We supply pallet lines to makers of bagged and boxed goods, and customers now ask for loads that are held together and rainproof when they leave the line.
We want our own automatic stretch hood machine: it makes a hood from tubular film, stretches it, draws it over the load and leaves the hem under the pallet.

1. Pallets are 1,000 x 1,200 mm and 1,100 x 1,300 mm, travelling lengthwise. Loads weigh up to 1,500 kg and stand up to 1,500 mm above the conveyor, pallet included. Height varies from load to load.
2. Output is at least 50 loads an hour, with mixed heights.
3. The machine joins our pallet lines at both ends. Their transport height is 770 mm, within 5 mm.
4. It must run our film: gusseted polyethylene tube, 1,040 mm wide when flat, 0.15 mm thick. Stretched, it pulls back at about 9 MPa.
5. Film rolls have 76 mm cores, are up to 350 mm across and weigh about 90 kg. One person must be able to change a roll from the floor.
6. Floor space is 4.2 m across the line and 6.1 m along it, under a clear height of 4.3 m. The control cabinet and the fence stand apart and don't count.
7. The whole machine weighs no more than 3,600 kg.
8. Supply is 400 V three-phase, with at most 19 kW installed, and air at 6 bar.
9. It works indoors in dusty packing halls at 5 to 40 °C.
10. Raised parts must be held by more than their drive whenever someone can work beneath them.
11. We expect to build 30 a year. This is a middle-priced machine: sound and repairable, without luxury.

**Design reasoning**

**What the film and the load demand**

A hood for the tallest, widest load is about 1,500 + 550 + 50 for the hem = 2,100 mm long. Its 0.15 mm wall at 9 MPa pulls with 2,100 x 0.15 x 9 = 2.8 kN along each side. At a right-angled corner that adds up to 2.8 x √2 = 4.0 kN on each of four stretching fingers.

Fifty loads an hour leave 72 s for each.

**Four columns, with the film beside them**

Two columns would leave one side open. But the lifting frame and its slides weigh an estimated 470 kg, or 4.6 kN. Hung 725 mm off two columns, they put 3.3 kN m on the guides; with shoes 0.4 m apart that is 8.3 kN on each level of shoes, before any film pull. I use four columns of 150 x 150 x 6 tube on 1,950 x 1,450 mm centres, with the weight between them. Tube columns and beams also keep the mass down.

A roll on top of the head would save floor, but 90 kg would have to go up past 3.6 m. The film stand therefore goes beside the right columns, with the arbor 945 mm above the floor.

**One diagonal slide for each corner**

Both pallets are 200 mm longer than wide, so their corners lie on the same 45 degree line. One diagonal axis for each finger serves both sizes; separate x and y axes for each would need eight drives. The slides run parallel to that line, 51 mm beside it. Fully out, the finger assembly clears the larger load's corner by 70 mm. Guides and sensors each let the load stand up to 30 mm off, which leaves 70 - 60 / √2 = 28 mm.

A pneumatic cylinder would need 4,000 / 0.6 = 6,700 mm² of piston, a 100 mm bore, and four of them would not hold matched positions. I use a 25 x 5 ball screw with a 1.2 kW servo:

- Force: 2π x 4 N m x 0.9 / 0.005 m = 4.5 kN, against 4.0 kN.
- Speed: 3,000 rpm x 5 mm = 250 mm/s over 600 mm of stroke.
- Holding: the film turns the screw back with 4,000 x 0.005 x 0.9 / 2π = 2.9 N m, against an 8 N m brake.

The hood lies 143 mm above the screw. That 572 N m goes into two guide blocks 104 mm apart, 5.5 kN each. The arm is a 160 x 50 x 10 extruded aluminium channel, stressed to about 30 MPa in bending.

Equal pulls balance inside the lifting frame, so the columns carry little of them. At each corner, 4 kN acts 223 mm above the 60 x 80 x 4 frame beam's axis. Its bending share, 0.63 kN m, gives about 27 MPa in the plain tube, before the smaller stresses from compression and sideways bending.

**Gathering two metres of film on a finger**

The finger is 6 mm stainless plate, laser-cut and rolled to a 140 mm radius. A 12 mm round bead covers its sides and top, so the film meets no cut edge there. The 20 mm foot has four M8 screws; the outer pair carry about 2.4 kN each.

A 100 mm rubber wheel presses the film against an idler in the finger's window and feeds it down. The wheel's gearbox stands on a raised shelf, which leaves a pocket about 120 x 44 mm between the wheel and the foot's screw heads. Packed solid, the hood would fill 2,100 x 0.15 = 315 mm² of that. Film folds loosely, so the pocket needs a test.

**Lifting the frame level**

Four vertical screws would each need a bevel box at the foot. Four toothed belts run from pulleys on two side shafts to idlers under the head, so two bevel boxes and one 4 kW gearmotor drive all corners together. The force is 26.5 x 15 x 0.9 / 0.051 = 7.0 kN against 4.6 kN, at 0.5 m/s over 2,340 mm.

Profile rails would need machined columns. Track roller guides accept plain tube, and their sealed rollers and wipers suit the dust. The right pair locates the frame; the left pair floats 2 mm each way, so weld errors within that load nothing.

Two spring-set bolts, released by air, enter racks on opposite columns. Each is rated at 25 kN across. With the frame at its lowest the bolts are 500 mm above the floor. Racks that began at 760 mm would leave them no rung in the lowest 285 mm of travel, so a short rack below takes each row of rungs down to 460 mm.

**A conveyor that the fingers can reach under**

A full-width driven roller bed would block the pallet's corners. I use one central 16B chain between two rows of short idle rollers, with gaps in the rows for the fingers. The frame's cross beams sink through the 208 mm gaps between the three sections. At the bottom the finger tops are 17 mm below the rollers.

If the chain carried the whole load, drag would be about 0.12 x 15 = 1.8 kN. The drive gives 180 N m / 0.061 m = 3.0 kN at 15 m/min.

The chain runs on a polyethylene strip, fixed at its middle. Over 750 mm and 20 K it grows 2.8 mm more than the steel, so the other screws sit in slots with 4 mm of float each way.

Sensors 570 and 680 mm from the middle must read covered and clear before the frame comes down. That centres both pallet lengths within 30 mm.

**From flat tube to open hood**

Downwards in the head come the feed nip, knife, seal bars and openers. The knife's stroke is 1,100 mm and the seal band is 1,070 mm long, both for 1,040 mm film. Impulse sealing draws its 3 kVA only for 3 s a hood.

Four suction boxes part the tube. Each grips with 0.007 N/mm² x 134 x 64 mm = 60 N. An ultrasonic sensor over the infeed measures each load, which sets the hood's length.

**Thirty a year**

This volume doesn't pay for casting or press tools. Frames are sawn tube and laser-cut plate, welded; covers and channels are bent sheet. Machining is kept to shafts, small parts and faces that must be flat or in line: each slide's deck is faced and drilled after welding, so guide and screw bearings stand in line. Motors, gearboxes, rail guides, screws, cylinders and idle rollers are bought.

**Cables, assembly and service**

Two energy chains hang from the left columns to the frame, one for power, one for signals and air. Small chains serve each slide. Everything enters at one connector and one air coupling on the right base.

Bases and lift shafts go down first, then columns, conveyors, lifting frame and slides. The head is fitted out on the floor and hoisted on. Belts, film stand, post and covers follow. Slotted bearing stands let a side shaft lift out with its gearbox and pulleys, and split coupling hubs free the cross shafts.

**Check against the brief**

1. Pallets and loads: met for size. Guides open to 1,160 mm, and the frame's beam passes 1,772 mm above the conveyor at its lowest waiting height. Drive force covers 1,500 kg. The hem under the pallet is missed, and its hold is still to be tested: 200 mm in, the finger's crest is 75 mm inside the larger pallet's corner, measured along the slide, but one side of the finger still stands outside the pallet's edge, and the smaller pallet needs a deeper setting. The tuck must bring the whole finger under each pallet: both depths have to be worked out, and to let the fingers in, the middle roller rails must be shortened, their end rollers moved inward and the conveyor motor kept clear of the front right finger.
2. Output: met by calculation between roll changes. Conveying takes 15 s, lifting 9.4, feeding 5.4, sealing 3, stretching 2 and cutting 1.4: 36 s, with 36 s left for short moves and cooling. The sealing transformer caps output at 60 an hour. A full roll holds π / 4 x (350² - 76²) / 0.6 mm = 153 m of flat tube, or 72 of the tallest hoods. They take 72 min at that cap and 86 min at 50 an hour, so a roll change may take 14 min at most, which the test under point 5 must show.
3. Transport height: met, 767 mm at the rollers and 768 at the chain, within 765 to 775, with levelling feet.
4. Film: stretching force met with 13% in hand. Pocket and finger weld fatigue are to be tested.
5. Roll change: load and headroom met by calculation; the change by one person is to be tested. Straps straight from the hook to the arbor's ends would cut across the film: at its edge they would be only 478 x 120 / 640 = 90 mm above the arbor's axis, and the roll's radius is 175 mm. So a bought spreader beam, not yet in the model, goes with each machine, with straps 1,280 mm apart. Its underside hangs 230 mm above the arbor's axis and the seat of its ring 130 mm higher, 360 mm in all. The hook's seat rises to 1,468 mm and the arbor clears its cradles at 945 + 45 = 990 mm, which gives 478 mm. Roll, arbor and a beam of at most 10 kg make 116 kg, against the hoist's 200. On the floor the arbor of a full roll meets the ends of the stand's sills about 170 mm outside the hook's line, so the test must show that one person can steady the roll from there into the cradles.
6. Space: met, 3.8 x 5.5 m and 3.9 m high, in 4.2 x 6.1 m and under 4.3 m.
7. Mass: 3,200 kg by estimate, against 3,600; to be weighed.
8. Supply: met on rated power. Drives, sealing, blowers and hoist add up to 18.1 kW, with 0.24 kW for controls: 18.4 of the 19 kW.
9. Surroundings: strip growth is covered; dust life is to be tested.
10. Raised parts: met for the lifting frame by calculation. At every height both bolts have a rung below them, and each bolt is rated at 25 kN against the frame's 4.6 kN. Before the fence unlocks, the control lets both bolts in and lowers the frame until it rests on them. The lowest rung lies past the overtravel switch, so from the bottom the fingers first come out and the frame rises to the next one. If the lift's drive fails, the frame can drop about 0.1 m before the bolts catch it, or 2,285 - 2,170 = 115 mm where the racks break at the columns' joints and the bolts land on the end of the rack below. Stopping that fall within the two bolts' 50 kN takes 4.6 x 115 / (50 - 4.6) = 12 mm of give, and nothing in the model provides it: a damped seat for the bolts has to be sized before release, and the catch is to be tested. A roll on the hoist hangs by the hoist's brake alone, but clearing its cradles takes its underside only to 945 + 45 - 175 = 815 mm, and nobody has work beneath it; the instructions must keep hands and feet out from under it.
11. Cost: not costed; parts and hours have to be priced for 30 a year before release.

Two clearances are tight. At the top of the lift the fingers are 20 mm below the opener bars, and only 15 mm when the buffers touch, so the buffers must stop the frame within that. How far they give at 0.5 m/s, with the motor's inertia behind the frame, has still to be worked out. At the slide's inner end the ball nut passes 2 mm under a guide block.

**The hem and the bolts' seat are not yet ready for release**

The model that follows doesn't yet contain the changes named under point 1 or the damped seat named under point 10. They hold up its release.

design.py (build123d, millimetres) builds the pieces and their assembly, and ends with product, the parts list, where each made piece names the folder of its shop programs. Its other words: bodies: what moves as one, the first standing still; joins: how the copies of a body hold; joints: a tree, each at 0 in the pose drawn; stops: copies that meet at the end of a range; couples: gears, screws, belts and cables; cables: drawn only; order: each copy with the way it comes from, and how far; show: about six seconds of the product at work; stands: false if it is held, hung or bolted down; mounted: what a wall, door or bench holds; slings: cloth or cord fast to two bodies; carries: the load of its use; yearly: how many are made in a year; spec: the ratings, loads, sizes and flows of such a product; drives: what moves each axis; tools: tool points with their payload. Part 1 of 6:

FILE: design.py
"""Stretch hood machine: a four-column portal with a film head, a lifting frame with four stretching fingers, three conveyors, a film stand and a measuring post."""
import math
from collections import defaultdict
from contextlib import contextmanager
from functools import cache

from build123d import *

# x runs across the line, y along it, z up; the origin is on the floor under the middle of the head.


def ends(span):
    return sorted(span) if isinstance(span, tuple) else [-span / 2, span / 2]


def grid(us, vs):
    """Every pair of two lists; a single number stands for two places that far apart."""
    us, vs = (values if isinstance(values, (list, tuple)) else ends(values) for values in (us, vs))
    return [(u, v) for u in us for v in vs]


def row(first, pitch, count):
    return [first + k * pitch for k in range(count)]


# Materials and finishes
STEEL, SHAFT_STEEL, STAINLESS, ALUMINIUM, ACETAL, RUBBER = "mild steel S235", "steel C45", "stainless steel 304", "aluminium 6061-T6", "acetal (POM)", "rubber NR"
GREY, YELLOW, ORANGE, BLUE, BLACK, DARK, BROWN = "#d3d8e2 paint", "#fbb500 paint", "#c8691e paint", "#27509b paint", "#1c1c1e paint", "#45484e paint", "#54443a paint"
ZINC, BRIGHT, ANODISED, NYLON, FILM = "zinc steel", "steel", "aluminium", "#222226 plastic", "#eceef2 plastic"

# Standard fasteners: clearance hole, pitch, head and key sizes by thread
CLEAR = {4: 4.5, 5: 5.5, 6: 6.6, 8: 9, 10: 11, 12: 13.5, 16: 17.5, 20: 22}
SENSOR_THREAD, SENSOR_BACK, SENSOR_OUT = 18, 25, 36  # M18 x 1; a barrel's length behind and ahead of its wall
PITCH = {4: 0.7, 5: 0.8, 6: 1, 8: 1.25, 10: 1.5, 12: 1.75, 16: 2, SENSOR_THREAD: 1, 20: 2.5}
CAP_HEAD = {4: (7, 3), 5: (8.5, 4), 6: (10, 5), 8: (13, 6), 10: (16, 8), 12: (18, 10), 16: (24, 14)}  # ISO 4762: across, key
BUTTON_HEAD = {5: (9.5, 2.75, 3), 6: (10.5, 3.3, 4), 8: (14, 4.4, 5)}  # ISO 7380: across, high, key
HEXAGON = {5: (8, 3.5, 4.7), 6: (10, 4, 5.2), 8: (13, 5.3, 6.8), 10: (16, 6.4, 8.4), 12: (18, 7.5, 10.8), 16: (24, 10, 14.8), 20: (30, 12.5, 18)}  # ISO 4017, 4032: flats, head, nut
KEYS = {14: (5, 5, 3), 25: (8, 7, 4), 35: (10, 8, 5)}  # DIN 6885 by shaft: wide, high, deep in the shaft
RIVET_NUTS = {5: (7, 13, 7), 10: (13, 21, 11)}  # hole, length, thread
ROD_THREAD, ROD_PITCH, ROD_IN, ROD_OUT = 10, 1.25, 11, 36  # ISO 15552, bore 32: the rod's thread, how far it is screwed in, and from there to the body
KEY_PLAY, LEAD_IN = 0.3, 1  # over the key, in the hub; chamfer of shaft ends and seats
CHAIN_WALL, TONGUE, TONGUE_HOLE = 1.5, 30, 18  # energy chains
SIDES = (-1, 1)
UP, DOWN, RIGHT, LEFT, BACK, FRONT = (0, 0, 1), (0, 0, -1), (1, 0, 0), (-1, 0, 0), (0, 1, 0), (0, -1, 0)

# Portal
COLUMN = (150, 150, 6)
COLUMN_X, COLUMN_Y = 975, 725
HALF_COLUMN = COLUMN[0] / 2
BASE_T, BASE_X, BASE_Y, WING_X, WING_Y = 25, (790, 1200), 1020, 585, 570
ANCHORS = grid([835, 1140], 680)  # under the covers
END_PLATE, END_PLATE_HOLES = (224, 166, 15), grid(190, 100)
FOOT_Z, SPLICE_Z, COLUMN_TOP = BASE_T + END_PLATE[2], 2200, 3270
SPLICE_ROWS, SPLICE_NARROW, SPLICE_WIDE, SPLICE_T = (-135, -30, 30, 135), 44, 80, 12
RAIL_Z, RAIL_LENGTH, RAIL_SCREWS = 355, 2640, row(40, 80, 33)
TRACK, SLIDER_LENGTH, SLIDER_H, TRACK_FLOAT = (21, 43, 3), 134, 37, 2  # size 43 roller track: deep, wide, web
BLOCK_H, BLOCK_HOLES, BLOCK_Z, BLOCK_PLATE_T = 40, grid([0], 55), 2800, 15  # slider and shim pack
BLOCK_PLATE_Z, BUFFER_H = (2660, 2915), 30
LIFT_RANGE, LIMIT_PAST, OVERRUN = (-2290, 50), 5, (70, 0)  # the switches trip just past the range; below, the brake stops the frame within the overrun; above, the buffers act at once and keep fingers and reefing units off the openers
LIMITS_Z = [z + end + side * LIMIT_PAST for z, end, side in zip(BLOCK_PLATE_Z, LIFT_RANGE, SIDES)]
BUFFER_Z, BUFFER_OUT, BUFFER_T = LIMITS_Z[0] - OVERRUN[0] - BUFFER_H, 65, 20
TOP_STOP, TOP_STOP_Z, TOP_STOP_HOLES, TOP_BUFFER_OUT = (74, 60, 50), LIMITS_Z[1] + OVERRUN[1] + BUFFER_H, grid(40, [12]), 47
LOCK_RACK, LOCK_RACKS, LOCK_WINDOW, LOCK_PITCH = (12, 40, 700), (760, 1460, 2260), (22, 70), 100  # on the inner faces of two opposite columns
SHORT_RACK = 300  # length of the rack below these, for the bolts of the lowered frame
LOCK_Y, LOCK_Z, LOCK_BOLT, LOCK_STROKE, LOCK_HOLES = 45, 2790, 20, 14, grid([0], 66)
TIE_Z, TIE_HOLES = (580, 1565), grid([0], 130)
BRACKET_Z, BRACKET_HOLES = 1950, grid(80, 100)
PORT_D, PORTS = 50, (170, 1780, 3170)  # heights at which cables enter and leave the rear columns
JUNCTION, GUARD_BOX, JUNCTION_HOLES, CONDUIT_CLIPS = (0, 135), (-10, 975), (-20, 20), grid([40], [370, 480])  # on the front right column
LIMITS_Y, LEAD_HOLE = 42, 14  # overtravel switches on the rear right column
STOP_Z = 1450  # stop buttons behind the post and the film stand, clear of the lifting frame

# Lift drive
LIFT_SHAFT, SHAFT_Z = 35, 155
PAD_T, PAD_X = 25, (800, 1060)
BEVEL_HOLES, BEVEL_NOSE = grid(110, 170), 115
COUPLING_D, COUPLING_HUB, COUPLING_GAP, STUB = 80, 45, 24, 60  # size 38 jaw coupling; the gearboxes' shafts stand out by STUB
CHANNEL = (240, 155, 5)
CHANNEL_END, CHANNEL_SCREWS, LID_MIDDLE, LID_SCREWS = 850, grid([825], 150), 477, grid(480, [-18])
GEARMOTOR_HOLES, GEARMOTOR_W = grid(180, 160), 150
STAND_Y, STAND_T, COVER_Z = 515, 15, 290
COVER_SCREWS = grid(90, [-STAND_Y - STAND_T / 2, STAND_Y + STAND_T / 2])
BELT_Y, BELT_W, BELT_T, PULLEY_D, PULLEY_W, IDLER_Z = 605, 40, 5, 100, 50, 3150  # HTD 8M, 40 teeth
FORK_T, FORK_W, FORK_GAP, FORK_Z, FORK_CROTCH, FORK_R = 40, 80, 55, (-25, 95), 65, 7
FLANGE_UNITS = {35: (117, 92, 16, 44, 12), 25: (95, 70, 14, 36, 10)}  # UCF207, UCF205: square, hole pitch, flange, length, bolt

# Conveyors; the side guides open from 860 to 1160, for pallets up to 1100 x 1300
SOLE_T = 20
LEG, LEG_X, LEG_Z = (120, 80, 3), 375, (75, 705)
LEG_PITCH, FEED_Y = 720, 1940  # infeed and outfeed stand at -FEED_Y and FEED_Y
MIDDLE_LEGS = (-830, -170, 170, 830)
CROSS_BEAM, CROSS_BEAM_Z, TIE, CROSS_TIE_Z, SIDE_TIE_Z = (80, 140, 3), 550, (40, 40, 2), 210, 125
ROLLER_RAIL, ROLLER_D, ROLLER_Z, ROLLER_PITCH = (110, 55, 4), 50, 742, 183
ROLLER_LENGTH = ROLLER_RAIL[0] - 2 * ROLLER_RAIL[2]
FEED_ROLLERS, MIDDLE_ROLLERS = row(-4 * ROLLER_PITCH, ROLLER_PITCH, 9), row(-2.5 * ROLLER_PITCH, ROLLER_PITCH, 6)
GUIDE_Y, GUIDE_T, GUIDE_TRAVEL, STALK_Y = ROLLER_PITCH / 2, 3, 150, 420
SLIDE_BAR, SLIDE_BAR_Y, SLIDE_BAR_BOLTS = (40, 5), 2 * ROLLER_PITCH, (10, 36)  # the guides' slotted bars under the roller rails; bolts from the rail's middle
STALK_OUT, STALK_UP, STALK_T, PHOTOCELL_HOLES = 115, 165, 4, (125, 150)
BEAM_GAP, BEAM_T, BEAM_Z = 60, 10, (620, 752)
SPROCKET_Z, SPROCKET_D, CHAIN_H, CHAIN_W = 697, 102, 20, 36  # ISO 606 16B, 15 teeth; sprockets are drawn at the root of their teeth, and chains as bands
FEED_SPROCKETS, MIDDLE_SPROCKETS = 740, 850
TRACK_T, WEAR_STRIP, WEAR_RIDGE, WEAR_PITCH, WEAR_FLOAT = 12, (58, 10), (16, 3.5), 300, 4  # the strip floats this far each way on its slots
RETURN_PAD, RETURN_PAD_HOLES = (58, (-35, 5), 15), grid(36, [-20])  # from the top of a cross beam
TAKE_UP, TAKE_UP_LUG, TAKE_UP_LUG_Y, JACK_OUT = (15, 36, 35), (22, 20, 30), 48, 11
DRIVE_X, DRIVE_BACK, DRIVE_Z, DRIVE_D, DRIVE_CHAIN_H, DRIVE_CHAIN_W = -105, 414, 560, 76, 13, 36  # ISO 606 10B-2, 17 teeth
PALLET_SENSORS, SENSOR_SHELF, SENSOR_SHELF_Z = (570, 680), (45, 160, 6), 720  # a centred pallet, 1200 or 1300 long, covers the inner pair and leaves the outer one clear
SPROCKET_SHAFT, SPROCKET_KEY, SPROCKET_HUB = 25, 50, 54
MOTOR_PLATE_X, MOTOR_PLATE_T, WORM_HOLES = -145, 10, grid(90, 80)

# Lifting frame, at the height at which it waits
DECK_Z, DECK_T = 2740, 10
FRAME_BEAM, FRAME_BEAM_Y, CREST, CREST_HALF, CREST_SLOPE = (60, 80, 4), 1065, (60, 55, 4), 500, 55
SIDE_ARM, SIDE_ARM_X, BEAM_AXIS_Z = (80, 80, 4), 805, DECK_Z - FRAME_BEAM[1] / 2
CARRIAGE_Y, CARRIAGE_T = 555, 15
SIDE_BEAM, SIDE_BEAM_X, SIDE_BEAM_Z = (100, 140, 5), 940, 2880
SIDE_BEAM_TOP = SIDE_BEAM_Z + SIDE_BEAM[1] / 2
CLAMP_Z, CLAMP_HOLES = 2885, grid(54, [-45, 0, 45])
BOX_Y, BOX_HALF, BOX_H, BOX_SCREWS = -235, 205, 140, grid(320, [-20])
BOX_SLOT_Z, TERMINAL_TOP_Z, VALVES, VALVE_TOP = 88, 48, row(-42, 21, 5), 62
TERMINAL_PITCH, TERMINAL_MIDDLE, FLOOR_SLOT = 5, -30, 120
TERMINALS = row(TERMINAL_MIDDLE - 13.5 * TERMINAL_PITCH, TERMINAL_PITCH, 28)
STRAP, STRAP_X, STRAP_HOLES, FRAME_EARTH = (30, 68, 3), 585, grid([0], (-24, 0, 24)), 30
HAT_RAIL, BOX_SLOT = (35, 7.5, 27), 30  # wide, high, trough; the straight length of a cable slot
STRIP_HOLES, VALVE_HOLES, STRIP_Y, VALVE_Y = grid([0], 220), grid([0], 130), -78, 122
MAIN_CHAIN, MAIN_CHAIN_Y, MAIN_CHAIN_SAG, MAIN_FIXED, MAIN_MOVING = (45, 100), (190, 310), (1650, 1450), (-1470, 2010), 3070

# Slides: s runs outward along the diagonal, t across it, z from the top of the outrigger's deck
SLIDE_OFFSET, SLIDE_ANGLE, STRETCH = 172, 45, 600
OUTRIGGER_S, OUTRIGGER_W, OUTRIGGER_DEEP, OUTRIGGER_T, DECK_END = (990, 1850), 150, (80, 35), 4, 1950
INNER_CAP_T, OUTER_CAP_T = 4, 8  # both caps are fillet-welded to the deck; the outer one carries the servo bracket's overhang
OUTRIGGER_PORTS = ((1063, 44, 22), (1185, 40, 16))  # cable ways into the side arm and the beam: s, height, half length
PEDESTAL_S, PEDESTAL_H, WIDE_BLOCKS, WIDE_BLOCK_HOLES, WIDE_H = (1000, 1180), 62, (1040, 1144), grid(60, 107), 35  # flange blocks of the WE35 guide
PEDESTAL_W, BEARING_SEAT = 120, ((32.02, 11), (26, 15))  # seat 32 H7, in which a 6002 bearing floats 2 mm along the screw, and its relief
PEDESTAL_HOLES = [(block_s + s - PEDESTAL_S[1], t) for block_s in WIDE_BLOCKS for s, t in WIDE_BLOCK_HOLES]
ARM, ARM_S = (160, 50, 10), (860, 1820)
ARM_TOP = PEDESTAL_H + WIDE_H + ARM[2]
WIDE_RAIL_S, WIDE_RAIL_SCREWS = 980, grid(row(1000, 160, 6), 40)
SCREW_Z, SCREW_D, SCREW_LEAD, NUT_D, NUT_CIRCLE = 40, 25, 5, 40, 51  # the nut is to DIN 69051-5, form B
NUT_HOLES = [(side * NUT_CIRCLE / 2 * math.cos(math.radians(a)), NUT_CIRCLE / 2 * math.sin(math.radians(a))) for side in SIDES for a in (-45, 0, 45)]
SLIDE_BUFFERS = ((20, grid(64, [30])), (35, grid(90, [8])))  # outer and inner: length, places about the screw; they act 5 past the range, before the nut meets anything
TAIL_T, TAIL_HOLES = 15, grid(ARM[0] - ARM[2], [65, 92])
MOUNT_S, MOUNT_HOLES, SERVO_HOLES = (1860, 1965), grid([1880, 1930], 116), grid(92, 92)
FINGER_S, FINGER_R, FINGER_T, FINGER_ANGLE, FINGER_Z, FINGER_FOOT_T = 852, 140, 6, 43.5, (70, 288), 20
BEAD_D, BEAD_PROUD, BEAD_CORNER, BEAD_ANGLE = 12, 2, 24, 36  # with its bead the finger spans the 90 degrees that the film turns
FINGER_WINDOW, FINGER_NOTCH, FINGER_FOOT_HOLES = (11.5, 64), 19.5, grid([880, 915], 56)  # half angles, and the window's height
WHEEL_Z, WHEEL_D, WHEEL_W, HUB_D, IDLER_D, IDLER_W, IDLER_S = 225, 100, 50, 70, 60, 58, 826
REEF_STROKE, REEF_CLOSE, REEF_SHAFT = 160, 150, 14  # the wheel meets the idler with stroke in hand, so the air presses it
WHEEL_S = IDLER_S + (IDLER_D + WHEEL_D) / 2 + REEF_CLOSE
SMALL_H, SMALL_BLOCK_HOLES, SMALL_RAIL, SMALL_RAIL_SCREWS = 30, grid(50, 32), 480, (30, 150, 330, 450)  # size 20 profile rail
REEF_RAIL_S, REEF_RAIL, REEF_RAIL_SCREWS, REEF_BLOCK_S = 940, 300, (30, 150, 270), 1176
REEF_PLATE_Z, REEF_PLATE_T, REEF_WALL_S, REEF_WALL_T = ARM_TOP + SMALL_H, 10, 1230, 12
SHELF_S, SHELF_T = (-42, 80), (29, 96)  # from the wheel's middle; the gathered hood lies under wheel and shelf
WORM_T, WORM_FOOT, WORM_FEET, WORM_UP, WORM_FACE, REEF_SERVO_HOLES = 62, -45, grid(54, 44), 30, 55, grid(50, 50)
STRETCH_SERVO_SIZE, REEF_SERVO_SIZE, SERVO_PLUGS, PLUG_REACH = (110, 180), (60, 135), (0.45, 0.87), 0.75  # flange and length; plugs in shares of these
CYLINDER_UP, CYLINDER_CAPS, CYLINDER_S = 32, 94, REEF_WALL_S + REEF_WALL_T + ROD_OUT  # MS1 feet; the body is this much longer than the stroke
ARM_CHAIN, ARM_CHAIN_T, ARM_CHAIN_S, ARM_CHAIN_R = (26, 50), 122, (1240, 1560, 1390), 92  # fixed end, middle of the loop, moving end
REEF_CHAIN, REEF_CHAIN_T, REEF_CHAIN_S, REEF_CHAIN_R = (18, 32), -55, (1660, 1765, 1254), 60
TRAY_T, TRAY_HALF, CHAIN_ANGLE_HOLES = 3, 200, grid(36, [75])

# Head
RING_Z, HEAD_BEAM, HEAD_BEAM_Y = (3300, 3420), (100, 120, 5), 750
RING_MIDDLE, RING_INSIDE, RING_OUTSIDE = sum(RING_Z) / 2, HEAD_BEAM_Y - HEAD_BEAM[0] / 2, HEAD_BEAM_Y + HEAD_BEAM[0] / 2
STATION, STATION_X, DRAW_SEAT = (60, 120, 6), 170, (80, 20)
GUIDED_HOLES, GUIDED_TAPS, GUIDED_H, GUIDED_FACE, GUIDED_STROKE = grid(24, 96), grid(96, [0]), 60, 70, 50  # nip and seal bars close after 50 of a stroke of 60, so the air presses them
GUIDED_BODY = (-48, 56)
SEAL_Y, SEAL_BAR, SEAL_BAND_T, SEAL_BAND_SCREWS = 300, (45, 1120, 40), 5, grid(1094, [0])
SEAL_BAND_FLOAT = 2  # one end of the band floats this far each way on its slot
SEAL_SINK, SEAL_TAP = (11, 10), 12  # counterbores for the screws behind the band; depth of its threads
NIP_Y, RISER_H, FEED_D, FEED_TUBE, CHEEK_Y, CHEEK_T = 640, 40, 80, (60, 5, 1140), 600, 12
FEED_Z = RING_Z[1] + RISER_H + GUIDED_H / 2
FEED_PAD_T, FEED_FEET, FEED_SHAFT, FEED_KEY, FEED_PLUG, PLUG_COLLAR = 10, grid(140, 66), 25, 50, (49.6, 25), 8
KNIFE_Z, KNIFE_STROKE, KNIFE_SCREWS, KNIFE_TAPS, BLADE_HOLES, BLADE_DOWN = 3345, 1100, grid(1270, 22), grid(60, [2]), grid([32], 18), 25
KNIFE_FLOAT, KNIFE_WASHER = 2, (5.3, 10, 1)  # the cylinder's front end floats this far each way on its slots; ISO 7089 M5: bore, outside, thick
OPENER_X, OPENER_STROKE, OPENER_Z, OPENER_BAR, OPENER_RAIL_X, OPENER_NOSE = 420, 320, 3155, (50, 90, 3), 30, 470
SUCTION_Y, SUCTION_BOX, SUCTION_DEEP, HANGER_Y, HANGER_T = 400, (150, 80, 3), 66, 704, 6
SUCTION_T, SUCTION_LIP = 4, (8, 3)  # the plate; the lip's width and thickness
MOUTH_ROLLER, MOUTH_ROLLERS, MOUTH_PLATE_T = (40, 1320), grid(90, [3224]), 8  # they keep the opened tube off the seal bars
BLOWER_Y, BLOWER_HOLES, BLOWER_OUTLET, BLOWER_PAD_T = 135, grid(230, 60), (43, 100), 10
BLOWER_X = OPENER_X + OPENER_BAR[0] / 2 + BLOWER_PAD_T
GUIDE_ROLLER_D, HEAD_ROLLER, HEAD_ROLLERS = 50, 1260, ((1165, 3235), (1105, 3520))
HEAD_STRIP_X, HEAD_VALVE_X, HEAD_EARTH_X = 700, 490, 850
TRANSFORMER, TRANSFORMER_X, TRANSFORMER_HOLES = (130, 96, 140), -500, grid(154, 60)
COVER_X, COVER_Y, COVER_BULGE, COVER_FOLDS, COVER_T = 1210, 860, 60, (830, 1030), 2
COVER_LOW, COVER_KNEE, COVER_TOP, COVER_TOP_X = 3250, 3480, 3660, 1100
FASCIA_ROWS, FASCIA_POSTS, FASCIA_END = (3290, 3465, 3635), (270, 805), 1052
FORMER_T, SIDE_COVER_SCREWS = 12, (3290, 1080)  # height on the side, x on the top
ARCH_HALF, ARCH_T, ARCH_TOP, ARCH_DEEP, ARCH_BOLT = 1055, 12, 3900, 160, (1005, 3725)

# Film stand: two side frames of 90 x 50 tube, in line with the right columns
STAND_TUBE, STAND_LOW, STAND_TOP = (90, 50, 3), 75, 1780
STAND_HALF, STAND_INSIDE = STAND_TUBE[0] / 2, COLUMN_Y - STAND_TUBE[1] / 2
UPRIGHT_X, SHORT_UPRIGHT_X, ROLL_ARM_Z, ROLL_ARM_END, SILL_END = 1470, 1820, 830, 1990, 2185
RUNG_Z, RUNG_SLOPE, BRACE_Z, BRACE_SLOPE, STRUT_ON_BRACE = 1270, 8, 505, 36, 285
STAND_FEET, FOOT_PAD_T, TIE_FLANGE_T = (1540, 2135), 16, 10
STAND_ROLLERS, TURN_ROLLER = ((1345, 1750), (1345, 1675)), (1450, 900)
DANCER_Z, DANCER_SLOPE, DANCER_ROLLERS, DANCER_Y, DANCER_T, PILLOW_UP, PILLOW_HOLES = 320, 27, (200, 295), 757, 8, 36.5, grid([0], 105)
DANCER_SHAFT, DANCER_W, SLEEVE_D = 25, 48, {8: 14, 10: 15}
ROLL_AT, ROLL_D, FILM_W, FILM_T, ARBOR_D = (1945, 945), 350, 1040, 0.6, 40  # the flat tube is four plies thick
DANCER_LIFT, DANCER_PIN = 25, (16, 18, 100)  # the pins that stop the dancer: across, long, from its shaft
CRADLE_T, STOP_HOLES, ROLL_SENSOR, SADDLE_VEE = 15, grid([-45, 25], [-45]), (-30, -100), 80
FILM_END_R, FILM_END_ARM = 55, (90, 45, 4)  # the film-end sensor looks at the roll's face at this radius; its bracket: reach, rise, thickness
PENDANT_AT, ROPE_D = (2000, -190, 1380), 4
HOIST_PLATE_Y, HOIST_AT, HOIST_HOLES, HOIST_SEAT, HOOK_Z, DRUM_D = 150, (2000, 1915), grid(70, 160), 2010, 1330, 60

# Measuring post
POST, POST_AT, POST_ARM_Z, POST_KNEE, POST_REACH = (140, 140, 5), (845, -2320), 2990, 230, 830  # the knee runs at 45 degrees
POST_FOOT, POST_ANCHORS, HAND_HOLE_Z, HAND_COVER_HOLES, SENSOR_REACH, EYE_ON_KNEE = (230, 25), grid(186, 186), 68, grid(68, 68), 760, 60

# Chain bridge on the left columns, and the terminal box on the right base
BRIDGE, BRIDGE_X, BRIDGE_Z, BRIDGE_FLANGE_T = (80, 70, 3), -1455, 2140, 10
TERMINAL_X, TERMINAL_HALF, TERMINAL_TOP, TERMINAL_END_T = (1090, 1198), 790, 275, 10
TERMINAL_SCREWS, TERMINAL_STRIPS, TERMINAL_STRIP_Z = (60, 250), (-260, 320), 170
FLOOR_PORT_Z, FLOOR_SLOT_Z, HOIST_LEAD, STOP_LEAD, AIR_AT, EARTH_AT = 70, 76, (22, 28), (46, 28), (76, 22), (20, 222)
INLET_OPENING, INLET_HOLES = (74, 120), grid(70, 148)  # size 48B


# ---------------------------------------------------------------- features
# A feature runs along an axis; its sketch has the other two coordinates in the order x, y, z. A span is (from, to), or a width about 0.
CUT = Mode.SUBTRACT


def along(axis, sketch, span, mode=Mode.ADD):
    """Extrudes a sketch over a span of the axis."""
    low, high = ends(span)
    plane = {"X": Plane.YZ.offset(low), "Y": Plane.XZ.offset(-high), "Z": Plane.XY.offset(low)}[axis]
    extrude(plane * sketch, high - low, dir=plane.z_dir, mode=mode)


def outline(corners, radius=0):
    """A closed sketch through corners (u, v) or (u, v, own radius)."""
    points, turns = [Vector(*corner[:2]) for corner in corners], []
    for k, point in enumerate(points):
        r = corners[k][2] if len(corners[k]) > 2 else radius
        a, b = (points[k - 1] - point).normalized(), (points[(k + 1) % len(points)] - point).normalized()
        half = math.acos(max(-1, min(1, a.dot(b)))) / 2
        turns.append((point + a * r / math.tan(half), point + (a + b).normalized() * (r / math.sin(half) - r), point + b * r / math.tan(half)) if r else (point,))
    with BuildSketch(mode=Mode.PRIVATE) as sketch:
        with BuildLine():
            for before, turn in zip(turns[-1:] + turns, turns):
                if (before[-1] - turn[0]).length > 1e-6:
                    Line(before[-1], turn[0])
                if len(turn) > 1:
                    ThreePointArc(*turn)
        make_face()
    return sketch.sketch


def prism(axis, corners, span, radius=0, mode=Mode.ADD):
    along(axis, outline(corners, radius), span, mode)


def slab(axis, us, vs, span, radius=0, mode=Mode.ADD):
    (u0, u1), (v0, v1) = ends(us), ends(vs)
    prism(axis, [(u0, v0), (u1, v0), (u1, v1), (u0, v1)], span, radius, mode)


def block(xs, ys, zs, mode=Mode.ADD):
    slab("Z", xs, ys, zs, 0, mode)


def rod(axis, d, span, at=((0, 0),), mode=Mode.ADD, sides=0):
    """Round bars, or polygons of d across flats."""
    with BuildSketch(mode=Mode.PRIVATE) as sketch:
        with Locations(*at):
            RegularPolygon(d / 2, sides, major_radius=False) if sides else Circle(d / 2)
    along(axis, sketch.sketch, span, mode)


def bore(axis, d, span, at=((0, 0),)):
    rod(axis, d, span, at, CUT)


def slot(axis, a, b, width, span, mode=CUT):
    """A round-ended slot or bar from centre a to centre b."""
    with BuildSketch(mode=Mode.PRIVATE) as sketch:
        SlotCenterPoint(((a[0] + b[0]) / 2, (a[1] + b[1]) / 2), b, width)
    along(axis, sketch.sketch, span, mode)


def turned(axis, profile, mode=Mode.ADD):
    """Revolves (radius, place along the axis) corners."""
    plane = {"X": Plane(x_dir=BACK, z_dir=DOWN, origin=(0, 0, 0)), "Y": Plane.XY, "Z": Plane.XZ}[axis]
    revolve(plane * outline(profile), {"X": Axis.X, "Y": Axis.Y, "Z": Axis.Z}[axis], mode=mode)


def shaft_bar(axis, d, span):
    low, high = ends(span)
    turned(axis, [(0, low), (d / 2 - LEAD_IN, low), (d / 2, low + LEAD_IN), (d / 2, high - LEAD_IN), (d / 2 - LEAD_IN, high), (0, high)])


def tube(axis, section, span):
    """Rectangular tube of section (u, v, wall)."""
    u, v, wall = section
    slab(axis, u, v, span, 1.5 * wall)
    slab(axis, u - 2 * wall, v - 2 * wall, span, 0.5 * wall, CUT)


def saw_off(point, away):
    """A mitre: cuts off what lies beyond the point."""
    split(bisect_by=Plane(point, z_dir=away), keep=Keep.BOTTOM)


def folded(axis, path, thickness, span, radius=None):
    """Bent sheet: path is one face of its section, and the metal lies to the left of it."""
    radius, points = radius or 1.25 * thickness, [Vector(*p) for p in path]
    ways = [(b - a).normalized() for a, b in zip(points, points[1:])]
    near, far = [], []
    for point, a, b in zip(points, ways[:1] + ways, ways + ways[-1:]):
        left, turn = Vector(-a.Y - b.Y, a.X + b.X) * thickness / (1 + a.dot(b)), a.cross(b).Z
        radii = (0, 0) if abs(turn) < 1e-9 else (radius + thickness, radius) if turn > 0 else (radius, radius + thickness)
        near.append((point.X, point.Y, radii[0]))
        far.append((point.X + left.X, point.Y + left.Y, radii[1]))
    prism(axis, near + far[::-1], span)


def keyseat(axis, d, middle, length):
    """A closed DIN 6885 seat in the top of a shaft along x or y."""
    wide, _, deep = KEYS[d]
    a, b = (((s, 0) if axis == "X" else (0, s)) for s in (middle - (length - wide) / 2, middle + (length - wide) / 2))
    slot("Z", a, b, wide, (d / 2 - deep, d))


def keyed_bore(axis, d, span):
    """A DIN 6885 bore along x or y with its keyway on top."""
    wide, high, deep = KEYS[d]
    bore(axis, d, span)
    slab(axis, wide, (0, d / 2 - deep + high + KEY_PLAY), span, mode=CUT)


def tapped(axis, d, span, at):
    """The tapped holes of a bought unit, for its entry in the list of pieces."""
    point = lambda u, v, s: {"X": [s, u, v], "Y": [u, s, v], "Z": [u, v, s]}[axis]
    return [{"male": False, "d": d, "pitch": PITCH[d], "from": point(u, v, span[0]), "to": point(u, v, span[1])} for u, v in at]


def male(d, start, stop, pitch=None):
    return [{"male": True, "d": d, "pitch": pitch or PITCH[d], "from": list(start), "to": list(stop)}]


# ---------------------------------------------------------------- the list of pieces
pieces = {}


def made(name, material=STEEL, finish=GREY, **words):
    """Enters a piece that the shop makes."""
    pieces[name] = {"folder": name.lower().replace(" ", "_"), "material": material, "finish": finish, **words}
    return cache


def bought(name, what, finish, grams, **words):
    """Enters a bought piece."""
    pieces[name] = {"bought": what, "finish": finish, "grams": grams, **words}
    return cache


# ---------------------------------------------------------------- standard parts
@cache
def make_cap_screw(d, length):
    across, key = CAP_HEAD[d]
    with BuildPart() as screw:
        rod("Z", d, (-length, 0))
        rod("Z", across, (0, d))
        rod("Z", key, (0.45 * d, d), mode=CUT, sides=6)
    return screw.part


@cache
def make_button_screw(d, length):
    across, high, key = BUTTON_HEAD[d]
    with BuildPart() as screw:
        turned("Z", [(0, -length), (d / 2, -length), (d / 2, 0), (across / 2, 0), (across / 2, 0.15 * high), (0.9 * across / 2, 0.4 * high), (0.65 * key, high), (0, high)])
        rod("Z", key, (0.4 * high, high), mode=CUT, sides=6)
    return screw.part


@cache
def make_bolt(d, length):
    with BuildPart() as bolt:
        rod("Z", d, (-length, 0))
        rod("Z", HEXAGON[d][0], (0, HEXAGON[d][1]), sides=6)
    return bolt.part


@cache
def make_nut(d):
    with BuildPart() as nut:
        rod("Z", HEXAGON[d][0], (0, HEXAGON[d][2]), sides=6)
        bore("Z", d, (0, HEXAGON[d][2]))
    return nut.part


def rivet_nut(d):
    """Set flush in a tube's wall; the bulge behind the wall is left off"""
    hole, length, thread = RIVET_NUTS[d]
    with BuildPart() as nut:
        rod("Z", hole, (-length, 0))
        bore("Z", d, (-length, 0))
        bore("Z", d + 0.6, (thread - length, 0))
    return nut.part


def rivet_tap(d):
    _, length, thread = RIVET_NUTS[d]
    return tapped("Z", d, (thread - length, -length), [(0, 0)])


@bought("Small rivet nut", "knurled blind rivet nut M5, flush head", ZINC, 2, material=STEEL, threads=rivet_tap(5))
def make_small_rivet_nut():
    return rivet_nut(5)


@bought("Large rivet nut", "knurled blind rivet nut M10, flush head", ZINC, 8, material=STEEL, threads=rivet_tap(10))
def make_large_rivet_nut():
    return rivet_nut(10)


@cache
def make_key(d, length):
    """Lies along x in the seat of a shaft of diameter d whose axis is x."""
    wide, high, deep = KEYS[d]
    with BuildPart() as key:
        slot("Z", ((wide - length) / 2, 0), ((length - wide) / 2, 0), wide, (d / 2 - deep, d / 2 - deep + high), Mode.ADD)
    return key.part


def energy_chain(pins, high, wide, sides):
    """Links through pins (x, z), with a tongue for two screws at each end; sides: 1 puts a tongue on the left of the run."""
    points = [Vector(*p) for p in pins]
    corner = lambda p, way, ahead, left: (p.X + way.X * ahead - way.Y * left, p.Y + way.Y * ahead + way.X * left)
    links = [(a, (b - a).normalized(), (b - a).length) for a, b in zip(points, points[1:])]
    half, edges, bars = high / 2, {side: [] for side in SIDES}, []
    for start, way, pitch in links:
        for side in SIDES:
            edges[side] += [corner(start, way, 0, side * 0.7 * half), corner(start, way, 0.15 * pitch, side * half), corner(start, way, 0.85 * pitch, side * half)]
            bars.append(outline([corner(start, way, f * pitch, side * h) for f, h in ((0.15, half), (0.85, half), (0.85, half - CHAIN_WALL), (0.15, half - CHAIN_WALL))]))
    with BuildPart() as chain:
        cheek = edges[1] + [corner(points[-1], links[-1][1], 0, side * 0.7 * half) for side in (1, -1)] + edges[-1][::-1]
        for side in SIDES:
            prism("Y", cheek, (side * wide / 2, side * (wide / 2 - CHAIN_WALL)))
        along("Y", Sketch([bar.face() for bar in bars]), wide)
        bore("Y", 0.22 * high, wide, pins[1:-1])
        for point, (_, way, pitch), out, side in ((points[0], links[0], -1, sides[0]), (points[-1], links[-1], 1, sides[1])):
            prism("Y", [corner(point, way, out * s, side * h) for s, h in ((-0.5 * pitch, half), (TONGUE, half), (TONGUE, half - CHAIN_WALL), (-0.5 * pitch, half - CHAIN_WALL))], wide)
            x, z = corner(point, way, out * TONGUE_HOLE, side * half)
            level = abs(way.X) > 0.5
            bore("Z" if level else "X", CLEAR[5], ((z - 3, z + 3) if level else (x - 3, x + 3)), grid([x], wide / 2) if level else grid(wide / 2, [z]))
    return chain.part


def paced(points, pitch):
    """Points at even steps, near the pitch, along a run of straight lines."""
    run = Wire.make_polygon([(*p, 0) for p in points], close=False)
    count = round(run.length / pitch)
    return [(p.X, p.Y) for p in (run.position_at(k / count) for k in range(count + 1))]


def arc(centre, radius, start, stop):
    return [(centre[0] + radius * math.cos(a), centre[1] + radius * math.sin(a)) for a in (math.radians(start + (stop - start) * k / 24) for k in range(25))]


def roller(d, length):
    """A conveyor roller on its own bearings along y; its fixed axle has an M8 hole at each end. The turning shell and the axle are one solid"""
    with BuildPart() as shell:
        turned("Y", [(0, 4 - length / 2), (d / 2, 4 - length / 2, 2), (d / 2, length / 2 - 4, 2), (0, length / 2 - 4)])
        rod("Y", 15, length)
        for side in SIDES:
            bore("Y", 8, (side * length / 2, side * (length / 2 - 18)))
    return shell.part


def roller_taps(length):
    return [tap for side in SIDES for tap in tapped("Y", 8, (side * length / 2, side * (length / 2 - 18)), [(0, 0)])]


# ---------------------------------------------------------------- portal
@made("Base plate", finish=BROWN)
def make_base_plate():
    """The right one; the origin is under the side shaft."""
    inner, outer, wing = BASE_X[0] - COLUMN_X, BASE_X[1] - COLUMN_X, WING_X - COLUMN_X
    half = [(outer, BASE_Y), (wing, BASE_Y), (wing, WING_Y), (inner, WING_Y, 30)]
    with BuildPart() as plate:
        prism("Z", half + [(x, -y, *r) for x, y, *r in half[::-1]], (0, BASE_T), 5)
        bore("Z", 26, (0, BASE_T), [(x - COLUMN_X, y) for x, y in ANCHORS])
        bore("Z", 12, (0, BASE_T), [(x, y + side * COLUMN_Y) for x, y in END_PLATE_HOLES for side in SIDES])
    return plate.part


@bought("Anchor", "floor anchor bolt M20 with washer head, cut at the floor", ZINC, 160)
def make_anchor():
    with BuildPart() as anchor:
        rod("Z", 20, (-BASE_T, 0))
        rod("Z", 40, (0, 3))
        rod("Z", 30, (3, 15), sides=6)
    return anchor.part


@made("Column plate")
def make_column_plate():
    """Foot and cap of every column."""
    wide, long, thick = END_PLATE
    with BuildPart() as plate:
        slab("Z", wide, long, (0, thick), 8)
        bore("Z", CLEAR[12], (0, thick), END_PLATE_HOLES)
        bore("Z", 90, (0, thick))
    return plate.part


def column(low, high, hand, *holes):
    """A length of column from z = 0. Its inner face, with the rail, is -x, and its end face is at hand * y; holes are (face, d, places on it)."""
    faces = {"inner": ("X", -1), "outer": ("X", 1), "end": ("Y", hand)}
    rows = [SPLICE_Z + z for z in SPLICE_ROWS]
    usual = (("outer", CLEAR[12], grid(SPLICE_WIDE, rows)), ("end", CLEAR[12], grid(SPLICE_NARROW, rows)), ("inner", 8, grid([0], [RAIL_Z + z for z in RAIL_SCREWS]) + [(y, z + TOP_STOP_Z) for y, z in TOP_STOP_HOLES]))
    with BuildPart() as length:
        tube("Z", COLUMN, (0, high - low))
        for face, d, points in usual + holes:
            axis, side = faces[face]
            bore(axis, d, (side * (HALF_COLUMN - COLUMN[2]), side * HALF_COLUMN), [(u, z - low) for u, z in points if low < z < high])
    return length.part


def box_taps(u, z):
    return [(u + offset, z) for offset in JUNCTION_HOLES]


TIE_TAPS = [(y, z + height) for y, z in TIE_HOLES for height in TIE_Z]
BRACKET_TAPS = [(y, z + BRACKET_Z) for y, z in BRACKET_HOLES]
LIMIT_TAPS = ("inner", SENSOR_THREAD, grid([LIMITS_Y], LIMITS_Z))


@made("Front right column")
def make_front_right_column():
    return column(FOOT_Z, SPLICE_Z, -1, ("outer", RIVET_NUTS[10][0], TIE_TAPS), ("outer", 5, box_taps(*GUARD_BOX)), ("outer", LEAD_HOLE, [(0, PORTS[0])]), ("end", 5, box_taps(*JUNCTION) + CONDUIT_CLIPS), ("end", LEAD_HOLE, [JUNCTION]))


@made("Rear right column")
def make_rear_right_column():
    return column(FOOT_Z, SPLICE_Z, 1, ("outer", RIVET_NUTS[10][0], TIE_TAPS), ("outer", PORT_D, [(0, PORTS[0])]), LIMIT_TAPS)


@made("Front left column")
def make_front_left_column():
    return column(FOOT_Z, SPLICE_Z, 1, ("outer", RIVET_NUTS[10][0], BRACKET_TAPS))


@made("Rear left column")
def make_rear_left_column():
    return column(FOOT_Z, SPLICE_Z, -1, ("outer", RIVET_NUTS[10][0], BRACKET_TAPS), ("outer", PORT_D, grid([0], PORTS)))


@made("Upper column")
def make_upper_column():
    """Front right and rear left."""
    return column(SPLICE_Z, COLUMN_TOP, -1)


@made("Upper front left column")
def make_upper_front_left_column():
    return column(SPLICE_Z, COLUMN_TOP, 1)


@made("Upper rear right column")
def make_upper_rear_right_column():
    return column(SPLICE_Z, COLUMN_TOP, 1, ("outer", PORT_D, grid([0], PORTS)), LIMIT_TAPS)


def splice_bar(wide, pitch):
    with BuildPart() as bar:
        slab("Z", wide, 330, (0, SPLICE_T), 5)
        bore("Z", 12, (0, SPLICE_T), grid(pitch, SPLICE_ROWS))
    return bar.part


@made("Narrow splice bar", finish=ZINC)
def make_narrow_splice_bar():
    return splice_bar(90, SPLICE_NARROW)


@made("Wide splice bar", finish=ZINC)
def make_wide_splice_bar():
    return splice_bar(112, SPLICE_WIDE)


@made("Buffer bracket")
def make_buffer_bracket():
    with BuildPart() as bracket:
        prism("Z", [(0, -40), (0, 40), (-BUFFER_OUT - 25, 25, 10), (-BUFFER_OUT - 25, -25, 10)], (-BUFFER_T, 0))
        bore("Z", 10, (-BUFFER_T, 0), [(-BUFFER_OUT, 0)])
    return bracket.part


@made("Top stop")
def make_top_stop():
    """Its buffer meets the block plate: it keeps the guide block on its rail, and the frame off the openers and idlers."""
    deep, wide, high = TOP_STOP
    with BuildPart() as stop:
        block((-deep, 0), wide, (0, high))
        bore("X", CLEAR[8], (-deep, 0), TOP_STOP_HOLES)
        bore("Z", 10, (0, high), [(-TOP_BUFFER_OUT, 0)])
    return stop.part


@bought("Lift buffer", "rubber buffer 40 x 30 with M10 stud and striking plate, 60 Shore A", "black rubber", 60, threads=male(10, (0, 0, 0), (0, 0, -20)))
def make_lift_buffer():
    with BuildPart() as buffer:
        rod("Z", 40, (0, BUFFER_H))
        rod("Z", 10, (-20, 0))
    return buffer.part


def barrel():
    """A threaded M18 body; the origin is under its lock nut."""
    with BuildPart() as body:
        rod("Z", SENSOR_THREAD, (-SENSOR_BACK, SENSOR_OUT))
        rod("Z", 24, (0, 5), sides=6)
    return body.part


BARREL_THREAD = male(SENSOR_THREAD, (0, 0, 0), (0, 0, -SENSOR_BACK))


@bought("Limit switch", "fail-safe inductive switch M18 x 1, 24 V, two safety outputs, PL d, with plug", ZINC, 60, threads=BARREL_THREAD)
def make_limit_switch():
    return barrel()


@bought("Diffuse sensor", "diffuse photocell M18 x 1, 24 V, background suppression, with plug", ZINC, 60, threads=BARREL_THREAD)
def make_diffuse_sensor():
    return barrel()


def grommet(wide, straight=0):
    """Lines a hole or slot; the origin is under its collar. The lip behind the wall is left off"""
    with BuildPart() as liner:
        for across, span, mode in ((wide + 0.4, (-10, 0), Mode.ADD), (wide + 6, (0, 2), Mode.ADD), (wide - 3, (-10, 2), CUT)):
            if straight:
                slot("Z", (-straight / 2, 0), (straight / 2, 0), across, span, mode)
            else:
                rod("Z", across, span, mode=mode)
    return liner.part


@bought("Lead grommet", "rubber grommet for a 14 hole", "black rubber", 2)
def make_lead_grommet():
    return grommet(LEAD_HOLE)


@bought("Port grommet", "rubber grommet for a 50 hole", "black rubber", 5)
def make_port_grommet():
    return grommet(PORT_D)


@bought("Box grommet", "oval rubber grommet for a 50 x 80 slot", "black rubber", 7)
def make_box_grommet():
    return grommet(PORT_D, BOX_SLOT)


@bought("Floor grommet", "oval rubber grommet for a 50 x 170 slot", "black rubber", 13)
def make_floor_grommet():
    return grommet(PORT_D, FLOOR_SLOT)


STOP_STATION = "emergency stop station, two positive-opening contacts, 24 V"


@bought("Stop box", STOP_STATION, "#f2c010 plastic", 110)
def make_stop_box():
    with BuildPart() as box:
        slab("Y", 68, 68, (0, 52), 6)
        bore("Y", CLEAR[5], (0, 52), grid(JUNCTION_HOLES, [0]))
        bore("Y", 10, (6, 52), grid(JUNCTION_HOLES, [0]))
    return box.part


@bought("Stop button", STOP_STATION, "#c8201e plastic", 25)
def make_stop_button():
    with BuildPart() as button:
        turned("Y", [(0, 52), (9, 52), (9, 66), (15, 68), (15, 80, 5), (0, 82)])
    return button.part


# Roller guides made for unmachined frames. Those on the right columns locate the lifting frame; on the left ones it floats across the line, so tube, splice and weld errors load nothing.
LIFT_GUIDE = "track roller guide size 43, locating: hardened C rail 2640 with vee raceways, self-aligning slider with three sealed rollers and wipers"
FLOATING_GUIDE = "track roller guide size 43, floating 2 mm each way: hardened C rail 2640 with flat raceways, self-aligning slider with three sealed rollers and wipers"
SLIDER_TAPS = tapped("X", 8, (-SLIDER_H, 12 - SLIDER_H), BLOCK_HOLES)
ROLLER_X, RACEWAY = (-18, -10), 16  # the rollers' rims; half the room between the raceways


def roller_track(play):
    """play: how far the rollers can move across their raceways."""
    deep, wide, web = TRACK
    with BuildPart() as rail:
        block((-deep, 0), wide, (0, RAIL_LENGTH))
        block((-deep, -web), 2 * RACEWAY - 3, (0, RAIL_LENGTH), CUT)
        block((ROLLER_X[0] - play, ROLLER_X[1] + play), 2 * RACEWAY, (0, RAIL_LENGTH), CUT)
        bore("X", CLEAR[8], (-web, 0), grid([0], RAIL_SCREWS))
    return rail.part


def roller_slider():
    """Its rollers and its bar are one solid"""
    rollers = grid([0], row(-40, 40, 3))
    with BuildPart() as slider:
        slab("X", 40, SLIDER_LENGTH, (-SLIDER_H, -TRACK[0] - TRACK_FLOAT - 0.5), 4)
        rod("X", 14, (-SLIDER_H, ROLLER_X[0]), rollers)
        rod("X", 2 * RACEWAY - 0.1, ROLLER_X, rollers)
        bore("X", 8, (-SLIDER_H, 12 - SLIDER_H), BLOCK_HOLES)
    return slider.part


@bought("Lift rail", LIFT_GUIDE, BRIGHT, 6900)
def make_lift_rail():
    return roller_track(0.05)


@bought("Lift block", LIFT_GUIDE, BRIGHT, 620, threads=SLIDER_TAPS)
def make_lift_block():
    return roller_slider()


@bought("Floating rail", FLOATING_GUIDE, BRIGHT, 6600)
def make_floating_rail():
    return roller_track(TRACK_FLOAT)


@bought("Floating block", FLOATING_GUIDE, BRIGHT, 620, threads=SLIDER_TAPS)
def make_floating_block():
    return roller_slider()


@bought("Shim pack", "laminated steel shim 40 x 90 x 3, peeled to suit", BRIGHT, 80, material=STEEL)
def make_shim_pack():
    with BuildPart() as shim:
        block((-BLOCK_H, -SLIDER_H), 40, 90)
        bore("X", CLEAR[8], (-BLOCK_H, -SLIDER_H), BLOCK_HOLES)
    return shim.part


def lock_rack(long):
    """A ladder for the lock bolt; the origin is at its foot, on the column's face."""
    thick, wide, _ = LOCK_RACK
    with BuildPart() as rack:
        slab("X", wide, (0, long), (-thick, 0), 3)
        for z in row(LOCK_PITCH / 2, LOCK_PITCH, long // LOCK_PITCH):
            slab("X", LOCK_WINDOW[0], (z - LOCK_WINDOW[1] / 2, z + LOCK_WINDOW[1] / 2), (-thick, 0), 8, CUT)
    return rack.part


@made("Lock rack")
def make_lock_rack():
    return lock_rack(LOCK_RACK[2])


@made("Short lock rack")
def make_short_lock_rack():
    return lock_rack(SHORT_RACK)


LOCK = "pneumatic locking cylinder 32 x 14, spring-applied, released at 6 bar, with a hardened bolt 20 for 25 kN across and two position switches"


@bought("Lock cylinder", LOCK, ANODISED, 550)
def make_lock_cylinder():
    """The origin is on its flange, and the bolt points to +x."""
    with BuildPart() as body:
        slab("X", 45, 84, (-8, 0), 6)
        slab("X", 45, 45, (-90, 0), 6)
        bore("X", LOCK_BOLT + 0.1, (-30, 0))
        bore("X", 32, (-61, -26))
        bore("X", CLEAR[6], (-8, 0), LOCK_HOLES)
    return body.part


@bought("Lock bolt", LOCK, BRIGHT, 300)
def make_lock_bolt():
    """Drawn released, 3 short of the rack."""
    with BuildPart() as bolt:
        shaft_bar("X", LOCK_BOLT, (-50, BLOCK_PLATE_T + BLOCK_H - LOCK_RACK[0] - 3))
        rod("X", 31.9, (-60, -41))
    return bolt.part


# ---------------------------------------------------------------- lift drive
@made("Gearbox pad", finish=BROWN)
def make_gearbox_pad():
    with BuildPart() as pad:
        slab("Z", (PAD_X[0] - COLUMN_X, PAD_X[1] - COLUMN_X), 230, (0, PAD_T), 5)
        bore("Z", 12, (0, PAD_T), BEVEL_HOLES + [(x - COLUMN_X, y) for x, y in CHANNEL_SCREWS])
    return pad.part

@made("Bearing stand", finish=BROWN)
def make_bearing_stand():
    """The origin is on the side shaft."""
    top = COVER_Z - 2 - SHAFT_Z
    with BuildPart() as stand:
        slab("Y", 134, (BASE_T - SHAFT_Z, top), STAND_T, 3)
        slot("Y", (0, 0), (0, top), 50, STAND_T)  # the shaft lifts out with its gearbox, bearings and pulleys
        bore("Y", 12, STAND_T, grid(FLANGE_UNITS[LIFT_SHAFT][1], FLANGE_UNITS[LIFT_SHAFT][1]))
        bore("Z", 6, (top - 14, top), grid([x for x, _ in COVER_SCREWS[::2]], [0]))
    return stand.part


def flange_housing(d):
    square, pitch, flange, length, bolt = FLANGE_UNITS[d]
    with BuildPart() as housing:
        slab("Z", square, square, (0, flange), 12)
        rod("Z", 0.75 * square, (0, length - 10))
        bore("Z", d + 10.1, (0, length))
        bore("Z", d + 24.1, (7.95, 24.05))
        bore("Z", CLEAR[bolt], (0, flange), grid(pitch, pitch))
    return housing.part


def flange_insert(d):
    length = FLANGE_UNITS[d][3]
    with BuildPart() as ring:
        rod("Z", d + 10, (2, length))
        rod("Z", d + 24, (8, 24))
        bore("Z", d, (0, length))
    return ring.part


@bought("Bearing housing 35", "flange bearing unit UCF207 with clamp collar", BLUE, 1100)
def make_bearing_housing_35():
    return flange_housing(35)


@bought("Bearing insert 35", "flange bearing unit UCF207 with clamp collar", BRIGHT, 400)
def make_bearing_insert_35():
    return flange_insert(35)


@bought("Bearing housing 25", "flange bearing unit UCF205 with clamp collar", BLUE, 600)
def make_bearing_housing_25():
    return flange_housing(25)


@bought("Bearing insert 25", "flange bearing unit UCF205 with clamp collar", BRIGHT, 200)
def make_bearing_insert_25():
    return flange_insert(25)


# The two gearboxes are of opposite hand: both crown wheels lie toward the rear, so the side shafts turn against each other and all inner strands rise together.
BEVEL_BOX = "spiral bevel gearbox 1:1, size 140, 400 N m, input shaft 35, hollow output 35, right-hand arrangement: crown wheel left of the input"
LEFT_BEVEL_BOX = "spiral bevel gearbox 1:1, size 140, 400 N m, input shaft 35, hollow output 35, left-hand arrangement: crown wheel right of the input, output reversed"
CROWN = (-4, 45)  # where the crown wheel lies along the output, by its hand


def bevel_case(hand):
    foot = BASE_T + PAD_T - SHAFT_Z
    with BuildPart() as case:
        slab("Y", 136, (foot, 70), 136, 10)
        slab("Z", 136, 200, (foot, foot + 18), 8)
        rod("X", 110, (-BEVEL_NOSE, 0))
        bore("Y", 55.1, 136)
        bore("Y", 100.1, (hand * (CROWN[0] - 0.05), hand * (CROWN[1] + 0.05)))
        bore("X", 55.1, (-BEVEL_NOSE, 0))
        bore("X", 80.1, (-70.05, -50.95))
        bore("Z", CLEAR[12], (foot, foot + 18), BEVEL_HOLES)
    return case.part


def bevel_wheel(hand):
    with BuildPart() as wheel:
        rod("Y", 55, 140)
        rod("Y", 100, (hand * CROWN[0], hand * CROWN[1]))
        keyed_bore("Y", LIFT_SHAFT, 140)
    return wheel.part


def bevel_pinion():
    with BuildPart() as pinion:
        rod("X", 55, (-BEVEL_NOSE - 2, -51))
        rod("X", 80, (-70, -51))
        rod("X", 20, (-70, -50.05))
        rod("X", LIFT_SHAFT, (-BEVEL_NOSE - STUB, -51))
        keyseat("X", LIFT_SHAFT, COUPLING_HUB / 2 - BEVEL_NOSE - STUB, LIFT_KEY)
    return pinion.part


@bought("Bevel case", BEVEL_BOX, BLUE, 14000)
def make_bevel_case():
    return bevel_case(1)


@bought("Bevel wheel", BEVEL_BOX, BRIGHT, 3000)
def make_bevel_wheel():
    return bevel_wheel(1)


@bought("Bevel pinion", BEVEL_BOX, BRIGHT, 2100)
def make_bevel_pinion():
    return bevel_pinion()


@bought("Left bevel case", LEFT_BEVEL_BOX, BLUE, 14000)
def make_left_bevel_case():
    return bevel_case(-1)


@bought("Left bevel wheel", LEFT_BEVEL_BOX, BRIGHT, 3000)
def make_left_bevel_wheel():
    return bevel_wheel(-1)


@bought("Left bevel pinion", LEFT_BEVEL_BOX, BRIGHT, 2100)
def make_left_bevel_pinion():
    return bevel_pinion()


LIFT_MOTOR = "helical-bevel gear motor 400 V 4 kW, 15:1, double output shaft 35, 50 N m spring brake, absolute encoder"


@bought("Lift gearmotor", LIFT_MOTOR, GREY, 62000)
def make_lift_gearmotor():
    foot, motor = BASE_T + PAD_T + CHANNEL[2] - SHAFT_Z, [(0, 155)]
    with BuildPart() as case:
        slab("X", 210, (foot, 240), GEARMOTOR_W, 25)
        slab("Z", 210, 200, (foot, foot + 18), 8)
        rod("Y", 200, (105, 120), motor)
        rod("Y", 176, (120, 400), motor)
        rod("Y", 196, (400, 560), motor)  # cowl over brake, fan and encoder
        slab("X", (190, 300), (105, 205), (60, 135), 8)  # terminal box
        bore("X", 55.1, GEARMOTOR_W)
        bore("X", 130.1, 50.1)
        bore("Z", CLEAR[12], (foot, foot + 18), GEARMOTOR_HOLES)
    return case.part


@bought("Lift gearmotor output", LIFT_MOTOR, BRIGHT, 7000)
def make_lift_gearmotor_output():
    with BuildPart() as output:
        rod("X", 55, GEARMOTOR_W + 4)
        rod("X", 130, 50)
        rod("X", LIFT_SHAFT, GEARMOTOR_W + 2 * STUB)
        for x in ends(GEARMOTOR_W + 2 * STUB - COUPLING_HUB):
            keyseat("X", LIFT_SHAFT, x, LIFT_KEY)
    return output.part


CROSS_SHAFT_X = (GEARMOTOR_W / 2 + STUB + COUPLING_GAP, COLUMN_X - BEVEL_NOSE - STUB - COUPLING_GAP)
CROSS_KEYS, SIDE_KEYS, LIFT_KEY = (CROSS_SHAFT_X[0] + COUPLING_HUB / 2, CROSS_SHAFT_X[1] - COUPLING_HUB / 2), (-BELT_Y, 0, BELT_Y), 40


@made("Cross shaft", SHAFT_STEEL, BRIGHT)
def make_cross_shaft():
    """The right one. It hangs between two couplings, which take up what the gearboxes are out of line."""
    with BuildPart() as shaft:
        shaft_bar("X", LIFT_SHAFT, CROSS_SHAFT_X)
        for x in CROSS_KEYS:
            keyseat("X", LIFT_SHAFT, x, LIFT_KEY)
    return shaft.part


@bought("Shaft coupling", "fail-safe jaw coupling size 38, 325 N m, 650 peak, keyed half-shell clamp hubs 35", BRIGHT, 2400)
def make_shaft_coupling():
    """With its half shells off, the cross shaft lifts out. Hubs and spider are one solid"""
    long = 2 * COUPLING_HUB + COUPLING_GAP
    with BuildPart() as coupling:
        rod("X", COUPLING_D - 4, long)
        for side in SIDES:
            hub = (side * COUPLING_GAP / 2, side * long / 2)
            rod("X", COUPLING_D, hub)
            keyed_bore("X", LIFT_SHAFT, hub)
    return coupling.part


@made("Side shaft", SHAFT_STEEL, BRIGHT)
def make_side_shaft():
    with BuildPart() as shaft:
        rod("Y", LIFT_SHAFT, 2 * BELT_Y + PULLEY_W + 10)
        for y in SIDE_KEYS:
            keyseat("Y", LIFT_SHAFT, y, LIFT_KEY)
    return shaft.part


def pulley_blank():
    rod("Y", PULLEY_D, PULLEY_W)
    for side in SIDES:
        rod("Y", PULLEY_D + 12, (side * (BELT_W / 2 + 2), side * PULLEY_W / 2))


@bought("Lift pulley", "toothed pulley HTD 8M, 40 teeth, with taper clamp bush 35", BRIGHT, 2400)
def make_lift_pulley():
    with BuildPart() as pulley:
        pulley_blank()
        keyed_bore("Y", LIFT_SHAFT, PULLEY_W)
    return pulley.part


IDLER = "toothed idler pulley HTD 8M, 40 teeth, on two sealed ball bearings"


@bought("Idler pulley", IDLER, BRIGHT, 2300)
def make_idler_pulley():
    with BuildPart() as pulley:
        pulley_blank()
        bore("Y", 25.1, PULLEY_W)
        bore("Y", 40.1, 30.1)
    return pulley.part


@bought("Idler hub", IDLER, BRIGHT, 300)
def make_idler_hub():
    with BuildPart() as hub:
        rod("Y", 25, FORK_GAP)
        rod("Y", 40, 30)
        bore("Y", 12.2, FORK_GAP)
    return hub.part


@made("Idler fork", finish=ZINC)
def make_idler_fork():
    with BuildPart() as fork:
        block(FORK_T, FORK_W, FORK_Z)
        slab("X", FORK_GAP, (FORK_Z[0] - 2 * FORK_R, FORK_CROTCH), FORK_T, FORK_R, CUT)
        bore("Y", 12.5, (-FORK_W / 2, 0))
        bore("Y", 12, (0, FORK_W / 2))
        bore("Z", 16, (FORK_CROTCH, FORK_Z[1]))
    return fork.part


@bought("Lift belt", "toothed belt HTD 8M x 40, polyurethane with steel cords, 6310 long", "#2a2822 rubber", 1700, material="TPU")
def make_lift_belt():
    """Its two ends meet in the clamp; it is drawn closed, and like its pulleys without teeth"""
    with BuildPart() as belt:
        slot("Y", (0, 0), (0, IDLER_Z - SHAFT_Z), PULLEY_D + 2 * BELT_T, BELT_W, Mode.ADD)
        slot("Y", (0, 0), (0, IDLER_Z - SHAFT_Z), PULLEY_D, BELT_W)
    return belt.part


@made("Cross channel")
def make_cross_channel():
    wide, high, thick = CHANNEL
    with BuildPart() as channel:
        folded("X", [(-wide / 2, high), (-wide / 2, 0), (wide / 2, 0), (wide / 2, high)], thick, 2 * CHANNEL_END)
        bore("Z", CLEAR[12], (0, thick), GEARMOTOR_HOLES + [(side * x, y) for x, y in CHANNEL_SCREWS for side in SIDES])
        bore("Y", 5, wide, [(side * (LID_MIDDLE + x), high + z) for x, z in LID_SCREWS for side in SIDES])
    return channel.part


@made("Channel lid")
def make_channel_lid():
    """The origin is level with the channel's edges."""
    half = CHANNEL[0] / 2
    with BuildPart() as lid:
        folded("X", [(-half, -32), (-half, 3), (half, 3), (half, -32)], 2, 2 * (CHANNEL_END - LID_MIDDLE))
        bore("Y", CLEAR[5], 2 * half + 4, LID_SCREWS)
    return lid.part


@made("Shaft cover")
def make_shaft_cover():
    with BuildPart() as cover:
        folded("Y", [(HALF_COLUMN, -110), (HALF_COLUMN, 0), (-HALF_COLUMN, 0), (-HALF_COLUMN, -70)], 2, 2 * (STAND_Y + STAND_T + 40))
        bore("Z", CLEAR[6], (-2, 0), COVER_SCREWS)
    return cover.part


# ---------------------------------------------------------------- conveyors
def sawn(axis, section, length):
    with BuildPart() as length_of_tube:
        tube(axis, section, length)
    return length_of_tube.part
